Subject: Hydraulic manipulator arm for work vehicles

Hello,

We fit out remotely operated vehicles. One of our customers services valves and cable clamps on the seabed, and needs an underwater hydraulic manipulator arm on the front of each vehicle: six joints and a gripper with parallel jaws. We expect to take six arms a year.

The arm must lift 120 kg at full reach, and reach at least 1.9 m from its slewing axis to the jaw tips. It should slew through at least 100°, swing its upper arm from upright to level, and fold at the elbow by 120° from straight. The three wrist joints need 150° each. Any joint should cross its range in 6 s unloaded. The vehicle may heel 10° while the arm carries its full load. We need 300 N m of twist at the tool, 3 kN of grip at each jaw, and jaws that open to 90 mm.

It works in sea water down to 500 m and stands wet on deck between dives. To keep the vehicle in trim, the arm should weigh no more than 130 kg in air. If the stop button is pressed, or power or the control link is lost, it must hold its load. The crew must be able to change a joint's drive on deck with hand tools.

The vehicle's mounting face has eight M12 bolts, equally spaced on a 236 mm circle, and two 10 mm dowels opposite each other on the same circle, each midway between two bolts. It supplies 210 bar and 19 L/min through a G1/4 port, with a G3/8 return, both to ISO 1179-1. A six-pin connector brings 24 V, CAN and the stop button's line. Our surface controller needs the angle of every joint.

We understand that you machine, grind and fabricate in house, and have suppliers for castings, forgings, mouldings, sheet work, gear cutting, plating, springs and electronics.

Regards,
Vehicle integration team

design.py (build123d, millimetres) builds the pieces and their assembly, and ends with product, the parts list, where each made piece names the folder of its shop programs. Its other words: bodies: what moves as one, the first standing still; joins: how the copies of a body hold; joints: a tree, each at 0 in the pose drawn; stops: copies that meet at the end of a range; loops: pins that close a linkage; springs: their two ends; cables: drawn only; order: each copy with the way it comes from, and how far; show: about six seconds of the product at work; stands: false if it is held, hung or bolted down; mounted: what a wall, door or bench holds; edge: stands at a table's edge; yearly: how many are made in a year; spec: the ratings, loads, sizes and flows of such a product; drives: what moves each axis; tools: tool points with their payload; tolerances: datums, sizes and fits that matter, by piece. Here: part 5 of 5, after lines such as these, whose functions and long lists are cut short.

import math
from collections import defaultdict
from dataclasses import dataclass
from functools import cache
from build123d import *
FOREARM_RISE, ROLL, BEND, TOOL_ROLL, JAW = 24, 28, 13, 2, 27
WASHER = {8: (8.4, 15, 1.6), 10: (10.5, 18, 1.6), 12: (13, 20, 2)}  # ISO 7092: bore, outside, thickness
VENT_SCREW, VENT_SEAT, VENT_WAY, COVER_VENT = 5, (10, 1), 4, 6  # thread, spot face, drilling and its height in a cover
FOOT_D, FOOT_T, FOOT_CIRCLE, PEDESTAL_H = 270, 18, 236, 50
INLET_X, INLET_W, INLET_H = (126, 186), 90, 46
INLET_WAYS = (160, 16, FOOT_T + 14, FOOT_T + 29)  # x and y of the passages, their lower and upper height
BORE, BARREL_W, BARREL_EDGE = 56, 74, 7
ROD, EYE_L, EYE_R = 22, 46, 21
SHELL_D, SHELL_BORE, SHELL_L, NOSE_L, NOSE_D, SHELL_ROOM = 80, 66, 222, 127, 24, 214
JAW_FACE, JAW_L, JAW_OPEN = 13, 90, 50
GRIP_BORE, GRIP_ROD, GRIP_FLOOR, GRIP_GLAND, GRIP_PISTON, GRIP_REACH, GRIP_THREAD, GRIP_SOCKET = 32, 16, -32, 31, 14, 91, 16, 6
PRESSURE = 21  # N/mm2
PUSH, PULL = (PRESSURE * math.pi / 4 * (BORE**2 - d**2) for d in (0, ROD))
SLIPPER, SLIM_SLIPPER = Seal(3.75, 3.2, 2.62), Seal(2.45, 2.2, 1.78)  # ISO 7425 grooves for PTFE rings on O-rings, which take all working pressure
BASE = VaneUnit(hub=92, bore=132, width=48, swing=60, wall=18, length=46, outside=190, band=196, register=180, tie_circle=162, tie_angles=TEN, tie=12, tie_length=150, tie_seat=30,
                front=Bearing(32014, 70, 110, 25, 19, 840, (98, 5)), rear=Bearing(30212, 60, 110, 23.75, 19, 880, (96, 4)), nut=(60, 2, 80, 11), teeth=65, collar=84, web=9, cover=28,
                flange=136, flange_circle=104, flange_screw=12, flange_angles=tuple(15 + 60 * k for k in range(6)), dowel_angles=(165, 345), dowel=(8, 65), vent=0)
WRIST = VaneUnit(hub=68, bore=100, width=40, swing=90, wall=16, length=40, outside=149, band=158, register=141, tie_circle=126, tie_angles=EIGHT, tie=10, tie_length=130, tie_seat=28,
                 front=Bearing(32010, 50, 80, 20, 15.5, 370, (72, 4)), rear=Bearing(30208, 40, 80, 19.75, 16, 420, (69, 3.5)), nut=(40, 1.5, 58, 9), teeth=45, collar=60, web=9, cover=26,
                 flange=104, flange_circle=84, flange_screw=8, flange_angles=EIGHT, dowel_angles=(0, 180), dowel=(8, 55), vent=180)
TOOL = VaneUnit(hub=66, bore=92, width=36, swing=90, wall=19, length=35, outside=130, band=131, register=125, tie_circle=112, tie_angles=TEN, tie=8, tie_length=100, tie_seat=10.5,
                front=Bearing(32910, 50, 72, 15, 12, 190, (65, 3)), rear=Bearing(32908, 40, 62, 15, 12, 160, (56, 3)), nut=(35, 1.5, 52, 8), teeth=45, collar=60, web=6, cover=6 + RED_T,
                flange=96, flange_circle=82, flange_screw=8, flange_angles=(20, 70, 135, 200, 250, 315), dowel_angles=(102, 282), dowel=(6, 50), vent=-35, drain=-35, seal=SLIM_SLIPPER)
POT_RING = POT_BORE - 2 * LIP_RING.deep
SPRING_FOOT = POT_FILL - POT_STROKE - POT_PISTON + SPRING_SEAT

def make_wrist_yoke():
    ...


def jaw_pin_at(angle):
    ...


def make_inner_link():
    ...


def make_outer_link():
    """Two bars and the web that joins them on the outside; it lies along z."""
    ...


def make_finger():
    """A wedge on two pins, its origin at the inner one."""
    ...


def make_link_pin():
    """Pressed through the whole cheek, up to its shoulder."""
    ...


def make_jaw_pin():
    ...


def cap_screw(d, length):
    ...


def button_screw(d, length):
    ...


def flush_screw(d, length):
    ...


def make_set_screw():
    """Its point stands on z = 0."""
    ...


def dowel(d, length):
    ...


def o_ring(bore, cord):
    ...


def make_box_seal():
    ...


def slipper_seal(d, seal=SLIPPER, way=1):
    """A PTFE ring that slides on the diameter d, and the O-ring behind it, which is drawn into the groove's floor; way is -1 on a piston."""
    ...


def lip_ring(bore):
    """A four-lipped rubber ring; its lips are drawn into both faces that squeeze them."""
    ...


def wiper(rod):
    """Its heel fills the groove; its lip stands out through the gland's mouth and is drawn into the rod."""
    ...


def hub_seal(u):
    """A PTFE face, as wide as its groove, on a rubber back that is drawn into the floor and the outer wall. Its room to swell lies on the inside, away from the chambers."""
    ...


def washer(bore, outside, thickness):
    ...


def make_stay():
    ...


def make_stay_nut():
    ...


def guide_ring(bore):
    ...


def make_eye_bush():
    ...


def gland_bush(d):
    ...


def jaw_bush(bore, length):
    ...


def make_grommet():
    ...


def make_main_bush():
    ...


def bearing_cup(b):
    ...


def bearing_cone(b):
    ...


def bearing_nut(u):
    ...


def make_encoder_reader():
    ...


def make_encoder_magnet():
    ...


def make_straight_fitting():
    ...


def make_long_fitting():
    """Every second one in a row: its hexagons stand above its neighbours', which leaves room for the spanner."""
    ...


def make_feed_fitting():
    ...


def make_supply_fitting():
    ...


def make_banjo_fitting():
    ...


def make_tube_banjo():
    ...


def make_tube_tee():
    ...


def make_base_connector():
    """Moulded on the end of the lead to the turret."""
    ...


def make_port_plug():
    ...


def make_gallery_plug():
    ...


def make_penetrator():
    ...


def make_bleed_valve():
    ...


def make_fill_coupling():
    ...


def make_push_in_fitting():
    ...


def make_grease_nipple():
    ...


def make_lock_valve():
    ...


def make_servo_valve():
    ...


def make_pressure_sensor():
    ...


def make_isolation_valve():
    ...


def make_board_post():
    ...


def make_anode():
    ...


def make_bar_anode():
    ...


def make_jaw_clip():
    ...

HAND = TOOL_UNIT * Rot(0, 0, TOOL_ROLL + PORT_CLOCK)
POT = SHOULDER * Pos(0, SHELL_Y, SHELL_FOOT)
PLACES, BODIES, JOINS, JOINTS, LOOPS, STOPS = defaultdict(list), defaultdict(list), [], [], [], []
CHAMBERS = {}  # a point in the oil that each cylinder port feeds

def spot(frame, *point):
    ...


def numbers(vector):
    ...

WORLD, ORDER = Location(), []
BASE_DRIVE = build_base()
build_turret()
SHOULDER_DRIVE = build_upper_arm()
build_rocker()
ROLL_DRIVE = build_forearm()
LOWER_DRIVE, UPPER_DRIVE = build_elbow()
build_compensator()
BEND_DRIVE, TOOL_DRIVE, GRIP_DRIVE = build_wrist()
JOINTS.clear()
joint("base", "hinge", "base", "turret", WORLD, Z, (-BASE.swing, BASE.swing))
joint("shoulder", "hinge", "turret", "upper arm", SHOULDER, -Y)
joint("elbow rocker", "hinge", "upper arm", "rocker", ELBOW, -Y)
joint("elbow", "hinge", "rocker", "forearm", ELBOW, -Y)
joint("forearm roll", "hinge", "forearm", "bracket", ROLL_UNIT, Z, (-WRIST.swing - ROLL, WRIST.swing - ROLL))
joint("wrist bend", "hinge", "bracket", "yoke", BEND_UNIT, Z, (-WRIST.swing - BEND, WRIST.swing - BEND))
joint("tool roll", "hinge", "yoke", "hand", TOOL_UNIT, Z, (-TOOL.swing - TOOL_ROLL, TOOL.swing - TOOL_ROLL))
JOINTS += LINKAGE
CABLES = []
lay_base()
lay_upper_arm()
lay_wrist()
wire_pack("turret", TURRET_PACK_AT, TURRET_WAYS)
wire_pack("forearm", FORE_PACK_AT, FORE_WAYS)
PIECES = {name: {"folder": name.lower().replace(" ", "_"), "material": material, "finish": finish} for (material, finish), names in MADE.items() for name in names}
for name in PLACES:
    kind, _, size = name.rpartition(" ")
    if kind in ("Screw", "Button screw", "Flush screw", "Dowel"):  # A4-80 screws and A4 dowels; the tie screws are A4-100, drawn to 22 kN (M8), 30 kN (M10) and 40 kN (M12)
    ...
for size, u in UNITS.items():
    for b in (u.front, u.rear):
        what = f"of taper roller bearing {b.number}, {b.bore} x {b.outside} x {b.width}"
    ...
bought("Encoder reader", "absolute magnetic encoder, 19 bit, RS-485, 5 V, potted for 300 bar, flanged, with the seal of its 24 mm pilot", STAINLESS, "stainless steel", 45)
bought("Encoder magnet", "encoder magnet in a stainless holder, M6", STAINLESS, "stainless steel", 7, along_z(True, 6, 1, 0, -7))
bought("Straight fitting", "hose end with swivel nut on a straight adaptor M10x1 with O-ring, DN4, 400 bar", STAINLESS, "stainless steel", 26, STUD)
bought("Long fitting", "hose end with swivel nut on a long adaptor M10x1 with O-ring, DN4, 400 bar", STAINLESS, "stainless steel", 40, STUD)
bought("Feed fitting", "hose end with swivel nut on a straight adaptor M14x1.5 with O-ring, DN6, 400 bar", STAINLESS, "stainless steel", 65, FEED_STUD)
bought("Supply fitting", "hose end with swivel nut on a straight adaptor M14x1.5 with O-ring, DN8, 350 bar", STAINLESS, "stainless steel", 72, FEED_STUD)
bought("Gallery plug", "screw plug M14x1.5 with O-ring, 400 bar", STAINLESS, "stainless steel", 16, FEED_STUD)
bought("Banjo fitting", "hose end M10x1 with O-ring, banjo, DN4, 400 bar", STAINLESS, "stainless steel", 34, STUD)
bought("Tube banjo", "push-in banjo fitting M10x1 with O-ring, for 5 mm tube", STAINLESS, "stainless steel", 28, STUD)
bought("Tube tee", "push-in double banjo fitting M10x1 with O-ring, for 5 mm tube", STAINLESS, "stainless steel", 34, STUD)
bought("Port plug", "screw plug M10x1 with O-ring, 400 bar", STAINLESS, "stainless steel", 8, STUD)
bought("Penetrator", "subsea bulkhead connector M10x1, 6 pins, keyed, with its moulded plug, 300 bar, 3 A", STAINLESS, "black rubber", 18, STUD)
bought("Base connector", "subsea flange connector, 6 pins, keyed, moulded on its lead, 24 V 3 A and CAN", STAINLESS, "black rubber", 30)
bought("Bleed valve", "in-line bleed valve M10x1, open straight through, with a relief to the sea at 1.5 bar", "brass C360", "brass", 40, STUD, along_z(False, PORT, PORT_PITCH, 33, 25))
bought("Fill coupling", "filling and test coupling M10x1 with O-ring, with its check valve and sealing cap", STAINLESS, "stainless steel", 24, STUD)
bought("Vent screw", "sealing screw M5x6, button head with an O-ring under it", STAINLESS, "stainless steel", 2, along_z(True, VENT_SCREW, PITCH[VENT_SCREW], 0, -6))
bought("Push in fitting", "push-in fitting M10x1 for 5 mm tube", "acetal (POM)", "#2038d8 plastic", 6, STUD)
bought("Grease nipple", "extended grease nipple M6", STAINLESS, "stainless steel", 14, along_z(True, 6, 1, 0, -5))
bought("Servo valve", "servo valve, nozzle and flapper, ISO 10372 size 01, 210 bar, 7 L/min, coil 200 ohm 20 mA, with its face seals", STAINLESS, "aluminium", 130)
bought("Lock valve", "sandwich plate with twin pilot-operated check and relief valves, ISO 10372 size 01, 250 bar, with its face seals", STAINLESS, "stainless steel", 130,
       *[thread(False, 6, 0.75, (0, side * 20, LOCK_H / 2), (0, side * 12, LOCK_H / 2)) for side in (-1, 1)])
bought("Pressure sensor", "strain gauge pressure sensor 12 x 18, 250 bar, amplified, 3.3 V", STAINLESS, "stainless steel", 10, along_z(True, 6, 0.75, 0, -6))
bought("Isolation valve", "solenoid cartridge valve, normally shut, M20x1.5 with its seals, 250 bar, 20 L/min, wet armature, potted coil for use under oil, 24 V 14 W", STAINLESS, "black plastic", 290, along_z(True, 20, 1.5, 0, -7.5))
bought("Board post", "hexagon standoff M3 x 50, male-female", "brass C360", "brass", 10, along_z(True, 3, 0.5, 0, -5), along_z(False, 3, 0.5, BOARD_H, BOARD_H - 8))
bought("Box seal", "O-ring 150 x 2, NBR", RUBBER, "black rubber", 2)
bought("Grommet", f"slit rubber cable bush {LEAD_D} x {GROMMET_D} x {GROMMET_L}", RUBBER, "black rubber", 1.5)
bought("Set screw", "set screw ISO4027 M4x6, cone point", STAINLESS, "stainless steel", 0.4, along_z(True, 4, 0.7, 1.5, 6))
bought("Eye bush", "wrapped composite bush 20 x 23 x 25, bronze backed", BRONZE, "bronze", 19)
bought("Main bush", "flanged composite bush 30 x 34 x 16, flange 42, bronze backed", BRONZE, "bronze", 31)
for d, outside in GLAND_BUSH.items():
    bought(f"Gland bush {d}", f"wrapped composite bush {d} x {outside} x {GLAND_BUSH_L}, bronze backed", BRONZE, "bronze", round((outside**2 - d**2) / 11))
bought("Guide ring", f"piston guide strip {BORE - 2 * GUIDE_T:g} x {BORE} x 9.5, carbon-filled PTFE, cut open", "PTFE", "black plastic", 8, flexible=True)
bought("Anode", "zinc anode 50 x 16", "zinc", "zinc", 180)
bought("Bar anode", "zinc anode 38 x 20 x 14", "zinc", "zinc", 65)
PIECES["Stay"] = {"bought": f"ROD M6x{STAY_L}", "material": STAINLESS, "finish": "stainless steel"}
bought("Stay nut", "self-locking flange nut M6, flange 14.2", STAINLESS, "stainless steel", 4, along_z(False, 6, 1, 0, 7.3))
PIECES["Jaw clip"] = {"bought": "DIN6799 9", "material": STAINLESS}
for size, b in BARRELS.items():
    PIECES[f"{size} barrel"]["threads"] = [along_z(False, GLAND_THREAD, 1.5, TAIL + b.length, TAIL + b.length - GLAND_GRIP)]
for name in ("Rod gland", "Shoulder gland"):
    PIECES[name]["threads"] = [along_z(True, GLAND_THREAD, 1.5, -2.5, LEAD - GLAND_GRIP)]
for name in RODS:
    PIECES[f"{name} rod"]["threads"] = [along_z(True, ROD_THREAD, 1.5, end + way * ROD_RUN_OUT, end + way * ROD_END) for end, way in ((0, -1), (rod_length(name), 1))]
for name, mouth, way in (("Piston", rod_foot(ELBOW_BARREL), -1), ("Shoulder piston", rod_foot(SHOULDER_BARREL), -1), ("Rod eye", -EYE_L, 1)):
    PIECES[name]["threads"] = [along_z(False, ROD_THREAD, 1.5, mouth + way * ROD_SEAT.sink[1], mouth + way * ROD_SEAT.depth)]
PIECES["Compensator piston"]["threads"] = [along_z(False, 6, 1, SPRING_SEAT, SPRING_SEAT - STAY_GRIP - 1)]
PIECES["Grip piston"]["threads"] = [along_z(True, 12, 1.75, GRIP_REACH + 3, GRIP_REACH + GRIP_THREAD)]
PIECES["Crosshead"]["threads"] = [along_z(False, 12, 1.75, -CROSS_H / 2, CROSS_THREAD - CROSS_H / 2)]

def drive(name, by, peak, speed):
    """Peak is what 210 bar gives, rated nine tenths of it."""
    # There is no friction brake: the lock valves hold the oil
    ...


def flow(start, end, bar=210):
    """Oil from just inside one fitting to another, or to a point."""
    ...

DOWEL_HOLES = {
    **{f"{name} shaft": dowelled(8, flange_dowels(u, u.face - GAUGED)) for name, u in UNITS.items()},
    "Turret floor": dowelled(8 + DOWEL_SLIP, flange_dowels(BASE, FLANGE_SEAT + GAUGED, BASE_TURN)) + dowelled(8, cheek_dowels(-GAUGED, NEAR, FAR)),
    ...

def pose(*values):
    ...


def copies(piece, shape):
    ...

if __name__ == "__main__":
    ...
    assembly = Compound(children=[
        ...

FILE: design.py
        *copies("Outer link", make_outer_link()),  # Outer link
        *copies("Inner link", make_inner_link()),  # Inner link
        *copies("Link pin", make_link_pin()),  # Link pin
        *copies("Finger", make_finger()),  # Finger
        *copies("Jaw pin", make_jaw_pin()),  # Jaw pin
        *copies("Wrist yoke", make_wrist_yoke()),  # Wrist yoke
        *copies("Anode", make_anode()),  # Anode
        *copies("Banjo fitting", make_banjo_fitting()),  # Banjo fitting
        *copies("Bar anode", make_bar_anode()),  # Bar anode
        *copies("Base connector", make_base_connector()),  # Base connector
        *copies("Bearing cone 30208", bearing_cone(WRIST.rear)),  # Bearing cone 30208
        *copies("Bearing cone 30212", bearing_cone(BASE.rear)),  # Bearing cone 30212
        *copies("Bearing cone 32010", bearing_cone(WRIST.front)),  # Bearing cone 32010
        *copies("Bearing cone 32014", bearing_cone(BASE.front)),  # Bearing cone 32014
        *copies("Bearing cone 32908", bearing_cone(TOOL.rear)),  # Bearing cone 32908
        *copies("Bearing cone 32910", bearing_cone(TOOL.front)),  # Bearing cone 32910
        *copies("Bearing cup 30208", bearing_cup(WRIST.rear)),  # Bearing cup 30208
        *copies("Bearing cup 30212", bearing_cup(BASE.rear)),  # Bearing cup 30212
        *copies("Bearing cup 32010", bearing_cup(WRIST.front)),  # Bearing cup 32010
        *copies("Bearing cup 32014", bearing_cup(BASE.front)),  # Bearing cup 32014
        *copies("Bearing cup 32908", bearing_cup(TOOL.rear)),  # Bearing cup 32908
        *copies("Bearing cup 32910", bearing_cup(TOOL.front)),  # Bearing cup 32910
        *copies("Bearing nut M35", bearing_nut(TOOL)),  # Bearing nut M35
        *copies("Bearing nut M40", bearing_nut(WRIST)),  # Bearing nut M40
        *copies("Bearing nut M60", bearing_nut(BASE)),  # Bearing nut M60
        *copies("Bleed valve", make_bleed_valve()),  # Bleed valve
        *copies("Board post", make_board_post()),  # Board post
        *copies("Box seal", make_box_seal()),  # Box seal
        *copies("Button screw M4x8", button_screw(4, 8)),  # Button screw M4x8
        *copies("Button screw M6x16", button_screw(6, 16)),  # Button screw M6x16
        *copies("Button screw M6x30", button_screw(6, 30)),  # Button screw M6x30
        *copies("Dowel 10x20", dowel(10, 20)),  # Dowel 10x20
        *copies("Dowel 6x14", dowel(6, 14)),  # Dowel 6x14
        *copies("Dowel 6x50", dowel(6, 50)),  # Dowel 6x50
        *copies("Dowel 8x14", dowel(8, 14)),  # Dowel 8x14
        *copies("Dowel 8x16", dowel(8, 16)),  # Dowel 8x16
        *copies("Dowel 8x55", dowel(8, 55)),  # Dowel 8x55
        *copies("Dowel 8x65", dowel(8, 65)),  # Dowel 8x65
        *copies("Encoder magnet", make_encoder_magnet()),  # Encoder magnet
        *copies("Encoder reader", make_encoder_reader()),  # Encoder reader
        *copies("Eye bush", make_eye_bush()),  # Eye bush
        *copies("Feed fitting", make_feed_fitting()),  # Feed fitting
        *copies("Fill coupling", make_fill_coupling()),  # Fill coupling
        *copies("Flush screw M6x10", flush_screw(6, 10)),  # Flush screw M6x10
        *copies("Gallery plug", make_gallery_plug()),  # Gallery plug
        *copies("Gland bush 22", gland_bush(22)),  # Gland bush 22
        *copies("Gland bush 28", gland_bush(28)),  # Gland bush 28
        *copies("Grease nipple", make_grease_nipple()),  # Grease nipple
        *copies("Grommet", make_grommet()),  # Grommet
        *copies("Guide ring", guide_ring(BORE)),  # Guide ring
        *copies("Hub seal 66", hub_seal(TOOL)),  # Hub seal 66
        *copies("Hub seal 68", hub_seal(WRIST)),  # Hub seal 68
        *copies("Hub seal 92", hub_seal(BASE)),  # Hub seal 92
        *copies("Isolation valve", make_isolation_valve()),  # Isolation valve
        *copies("Jaw bush 10x8", jaw_bush(10, 8)),  # Jaw bush 10x8
        *copies("Jaw bush 12x10", jaw_bush(12, 10)),  # Jaw bush 12x10
        *copies("Jaw bush 12x8", jaw_bush(12, 8)),  # Jaw bush 12x8
        *copies("Jaw clip", make_jaw_clip()),  # Jaw clip
        *copies("Lip ring 60", lip_ring(60)),  # Lip ring 60
        *copies("Lip ring 65.4", lip_ring(POT_RING)),  # Lip ring 65.4
        *copies("Lip ring 84", lip_ring(84)),  # Lip ring 84
        *copies("Lock valve", make_lock_valve()),  # Lock valve
        *copies("Long fitting", make_long_fitting()),  # Long fitting
        *copies("Main bush", make_main_bush()),  # Main bush
        *copies("O-ring 104x2", o_ring(104, 2)),  # O-ring 104x2
        *copies("O-ring 114x2", o_ring(114, 2)),  # O-ring 114x2
        *copies("O-ring 136x2", o_ring(136, 2)),  # O-ring 136x2
        *copies("O-ring 30x2", o_ring(30, 2)),  # O-ring 30x2
        *copies("O-ring 43x2", o_ring(43, 2)),  # O-ring 43x2
        *copies("O-ring 52x2", o_ring(52, 2)),  # O-ring 52x2
        *copies("O-ring 5x1.5", o_ring(5, 1.5)),  # O-ring 5x1.5
        *copies("O-ring 66x2", o_ring(66, 2)),  # O-ring 66x2
        *copies("O-ring 76x2", o_ring(76, 2)),  # O-ring 76x2
        *copies("O-ring 7x1.5", o_ring(7, 1.5)),  # O-ring 7x1.5
        *copies("O-ring 84x2", o_ring(84, 2)),  # O-ring 84x2
        *copies("O-ring 96x2", o_ring(96, 2)),  # O-ring 96x2
        *copies("Penetrator", make_penetrator()),  # Penetrator
        *copies("Piston seal 32", slipper_seal(GRIP_BORE, way=-1)),  # Piston seal 32
        *copies("Piston seal 56", slipper_seal(BORE, way=-1)),  # Piston seal 56
        *copies("Port plug", make_port_plug()),  # Port plug
        *copies("Pressure sensor", make_pressure_sensor()),  # Pressure sensor
        *copies("Push in fitting", make_push_in_fitting()),  # Push in fitting
        *copies("Rod seal 16", slipper_seal(GRIP_ROD)),  # Rod seal 16
        *copies("Rod seal 22", slipper_seal(ROD)),  # Rod seal 22
        *copies("Rod seal 28", slipper_seal(28)),  # Rod seal 28
        *copies("Screw M10x130", cap_screw(10, 130)),  # Screw M10x130
        *copies("Screw M10x25", cap_screw(10, 25)),  # Screw M10x25
        *copies("Screw M10x30", cap_screw(10, 30)),  # Screw M10x30
        *copies("Screw M10x35", cap_screw(10, 35)),  # Screw M10x35
        *copies("Screw M12x150", cap_screw(12, 150)),  # Screw M12x150
        *copies("Screw M12x35", cap_screw(12, 35)),  # Screw M12x35
        *copies("Screw M12x40", cap_screw(12, 40)),  # Screw M12x40
        *copies("Screw M3x8", cap_screw(3, 8)),  # Screw M3x8
        *copies("Screw M4x14", cap_screw(4, 14)),  # Screw M4x14
        *copies("Screw M4x35", cap_screw(4, 35)),  # Screw M4x35
        *copies("Screw M5x16", cap_screw(5, 16)),  # Screw M5x16
        *copies("Screw M5x40", cap_screw(5, 40)),  # Screw M5x40
        *copies("Screw M6x16", cap_screw(6, 16)),  # Screw M6x16
        *copies("Screw M6x20", cap_screw(6, 20)),  # Screw M6x20
        *copies("Screw M6x25", cap_screw(6, 25)),  # Screw M6x25
        *copies("Screw M6x30", cap_screw(6, 30)),  # Screw M6x30
        *copies("Screw M6x35", cap_screw(6, 35)),  # Screw M6x35
        *copies("Screw M6x70", cap_screw(6, 70)),  # Screw M6x70
        *copies("Screw M8x100", cap_screw(8, 100)),  # Screw M8x100
        *copies("Screw M8x16", cap_screw(8, 16)),  # Screw M8x16
        *copies("Screw M8x20", cap_screw(8, 20)),  # Screw M8x20
        *copies("Screw M8x25", cap_screw(8, 25)),  # Screw M8x25
        *copies("Screw M8x30", cap_screw(8, 30)),  # Screw M8x30
        *copies("Screw M8x40", cap_screw(8, 40)),  # Screw M8x40
        *copies("Screw M8x55", cap_screw(8, 55)),  # Screw M8x55
        *copies("Servo valve", make_servo_valve()),  # Servo valve
        *copies("Set screw", make_set_screw()),  # Set screw
        *copies("Shaft seal 42x2.2", slipper_seal(42, SLIM_SLIPPER)),  # Shaft seal 42x2.2
        *copies("Shaft seal 42x3.2", slipper_seal(42)),  # Shaft seal 42x3.2
        *copies("Shaft seal 48x2.2", slipper_seal(48, SLIM_SLIPPER)),  # Shaft seal 48x2.2
        *copies("Shaft seal 48x3.2", slipper_seal(48)),  # Shaft seal 48x3.2
        *copies("Shaft seal 62x3.2", slipper_seal(62)),  # Shaft seal 62x3.2
        *copies("Shaft seal 68x3.2", slipper_seal(68)),  # Shaft seal 68x3.2
        *copies("Stay", make_stay()),  # Stay
        *copies("Stay nut", make_stay_nut()),  # Stay nut
        *copies("Straight fitting", make_straight_fitting()),  # Straight fitting
        *copies("Supply fitting", make_supply_fitting()),  # Supply fitting
        *copies("Tube banjo", make_tube_banjo()),  # Tube banjo
        *copies("Tube tee", make_tube_tee()),  # Tube tee
        *copies("Vent screw", button_screw(VENT_SCREW, 6)),  # Vent screw
        *copies("Washer 10", washer(*WASHER[10])),  # Washer 10
        *copies("Washer 12", washer(*WASHER[12])),  # Washer 12
        *copies("Washer 8", washer(*WASHER[8])),  # Washer 8
        *copies("Wiper 16", wiper(16)),  # Wiper 16
        *copies("Wiper 22", wiper(22)),  # Wiper 22
        *copies("Wiper 28", wiper(28)),  # Wiper 28
    ])

product = {
    "name": "Underwater hydraulic manipulator arm",
    "yearly": 6,
    "pieces": PIECES,
    "bodies": {"base": BODIES["base"], **BODIES},
    "joins": JOINS,  # screws, bearing nuts, caps, glands, pistons and rod ends also have thread locker, which is not listed
    "tolerances": {
        # The upper arm's plates are screwed to the spine, with a mandrel through each pair of pin bores; then the dowel holes are drilled and reamed through both, and the three are marked as a set.
        "together": [["Near arm plate", "Arm spine"], ["Far arm plate", "Arm spine"]],
        **{name: {"features": features} for name, features in DOWEL_HOLES.items()},
    },
    "joints": JOINTS,
    "stops": STOPS,
    "loops": LOOPS,
    "springs": [{"copy": "Compensator spring-1", "from": ["upper arm", numbers(spot(POT, 0, 0, SHELL_ROOM))], "to": ["compensator piston", numbers(spot(POT, 0, 0, SPRING_FOOT))]}],
    "drives": [
        drive("base", BASE_DRIVE, BASE.torque, 30),
        drive("shoulder stroke", SHOULDER_DRIVE, PUSH, 45),  # it pushes to lift
        drive("lower elbow stroke", LOWER_DRIVE, PULL, 35),  # both pull to lift
        drive("upper elbow stroke", UPPER_DRIVE, PULL, 35),
        drive("forearm roll", ROLL_DRIVE, WRIST.torque, 90),
        drive("wrist bend", BEND_DRIVE, WRIST.torque, 90),
        drive("tool roll", TOOL_DRIVE, TOOL.torque, 90),
        drive("grip", GRIP_DRIVE, PRESSURE * math.pi / 4 * GRIP_BORE**2, 30),
    ],
    "tools": [{"on": "Palm-1", "at": numbers(spot(HAND, 0, 0, jaw_pin_at(JAW)[1] + JAW_L / 2)), "payload_kg": 120}],
    # Oil: 210 bar and 19 L/min from the vehicle, through the isolation valve in the inlet block; DN8 hoses to the turret's valve pack, DN6 on to the forearm's.
    # Compensation, 0.6 bar over the sea: one line from the pot to the turret's pack, the valve can and the base, one to the forearm's pack, one to the bend, the roll and the tool roll.
    #   It is pumped down and filled through the pot's coupling; the last air leaves by the vent screws of each unit and the top fittings of the packs and the can.
    # 24 V, 0.3 A: from the vehicle through the base connector, with the CAN pair and the stop core, to the turret's board and on to the forearm's.
    # Stop loop, 24 V, 0.6 A: the vehicle's stop button, a switch on the turret's board and one on the forearm's lie in series with the isolation valve (14 W),
    #   whose lead plugs into the turret's pack. If any of them opens, the pressure falls and the lock valves hold every axis.
    # Each board's watchdog keeps that switch shut, and its valve bridges on, only while the controller's heartbeat lasts; without it the servo valves spring to null.
    # 5 V, 0.4 A: each board's step-down converter, behind a 0.5 A fuse. It feeds four servo valve bridges (200 ohm, 20 mA) and up to four encoders.
    # 3.3 V, 0.1 A: each board's regulator. It feeds the controller, the watchdog, the CAN and RS-485 drivers and eight pressure sensors.
    # Turret pack, stations 1 to 4: shoulder, lower elbow, upper elbow, base; encoder cables from the elbow, the shoulder, the rocker and the base.
    # Forearm pack, stations 1 to 4: tool roll, grip, forearm roll, wrist bend; encoder cables from the roll, the bend and the tool roll.
    # Each valve's coil and each lock valve's two pressure sensors have their leads to the plugs above their station.
    "cables": CABLES,
    "order": ORDER,
    "show": [
        {"move": pose(30, -60, 10, 12, -28, -40, 50, -11), "seconds": 1.8},
        {"move": {"grip": 12}, "seconds": 0.7},
        {"move": pose(-35, -18, -30, -25, 30, 45, -60, 12), "seconds": 2.4},
        {"move": {"grip": -11}, "seconds": 0.6},
        {"move": pose(0, 0, 0, 0, 0, 0, 0, 0), "seconds": 1.5},
    ],
    "stands": False,
    "mounted": ["Pedestal-1"],
    "edge": [-1, 0, FOOT_D / 2 + 5],  # it is bolted to the vehicle's front edge
    "spec": {
        "grams": 130000,
        "volts": 24,
        "mates": [["Pedestal-1", f"PCD {FOOT_CIRCLE}"], ["Inlet block-1", "G1/4"], ["Inlet block-1", "G3/8"]],
        "flows": [flow("turret P", "turret P on"), flow("turret T on", "turret T", 10), flow("inlet T", Vector(INLET_X[1] - 3, *INLET_WAYS[1:3]), 10), *[flow(*way) for way in CHAMBERS.items()]],
        "loads": [{"in": name, "bar": 210} for name in ("Shoulder barrel-1", "Elbow barrel-1", "Elbow barrel-2", "Base stator-1", "Roll stator-1", "Bend stator-1", "Tool stator-1")],
    },
}
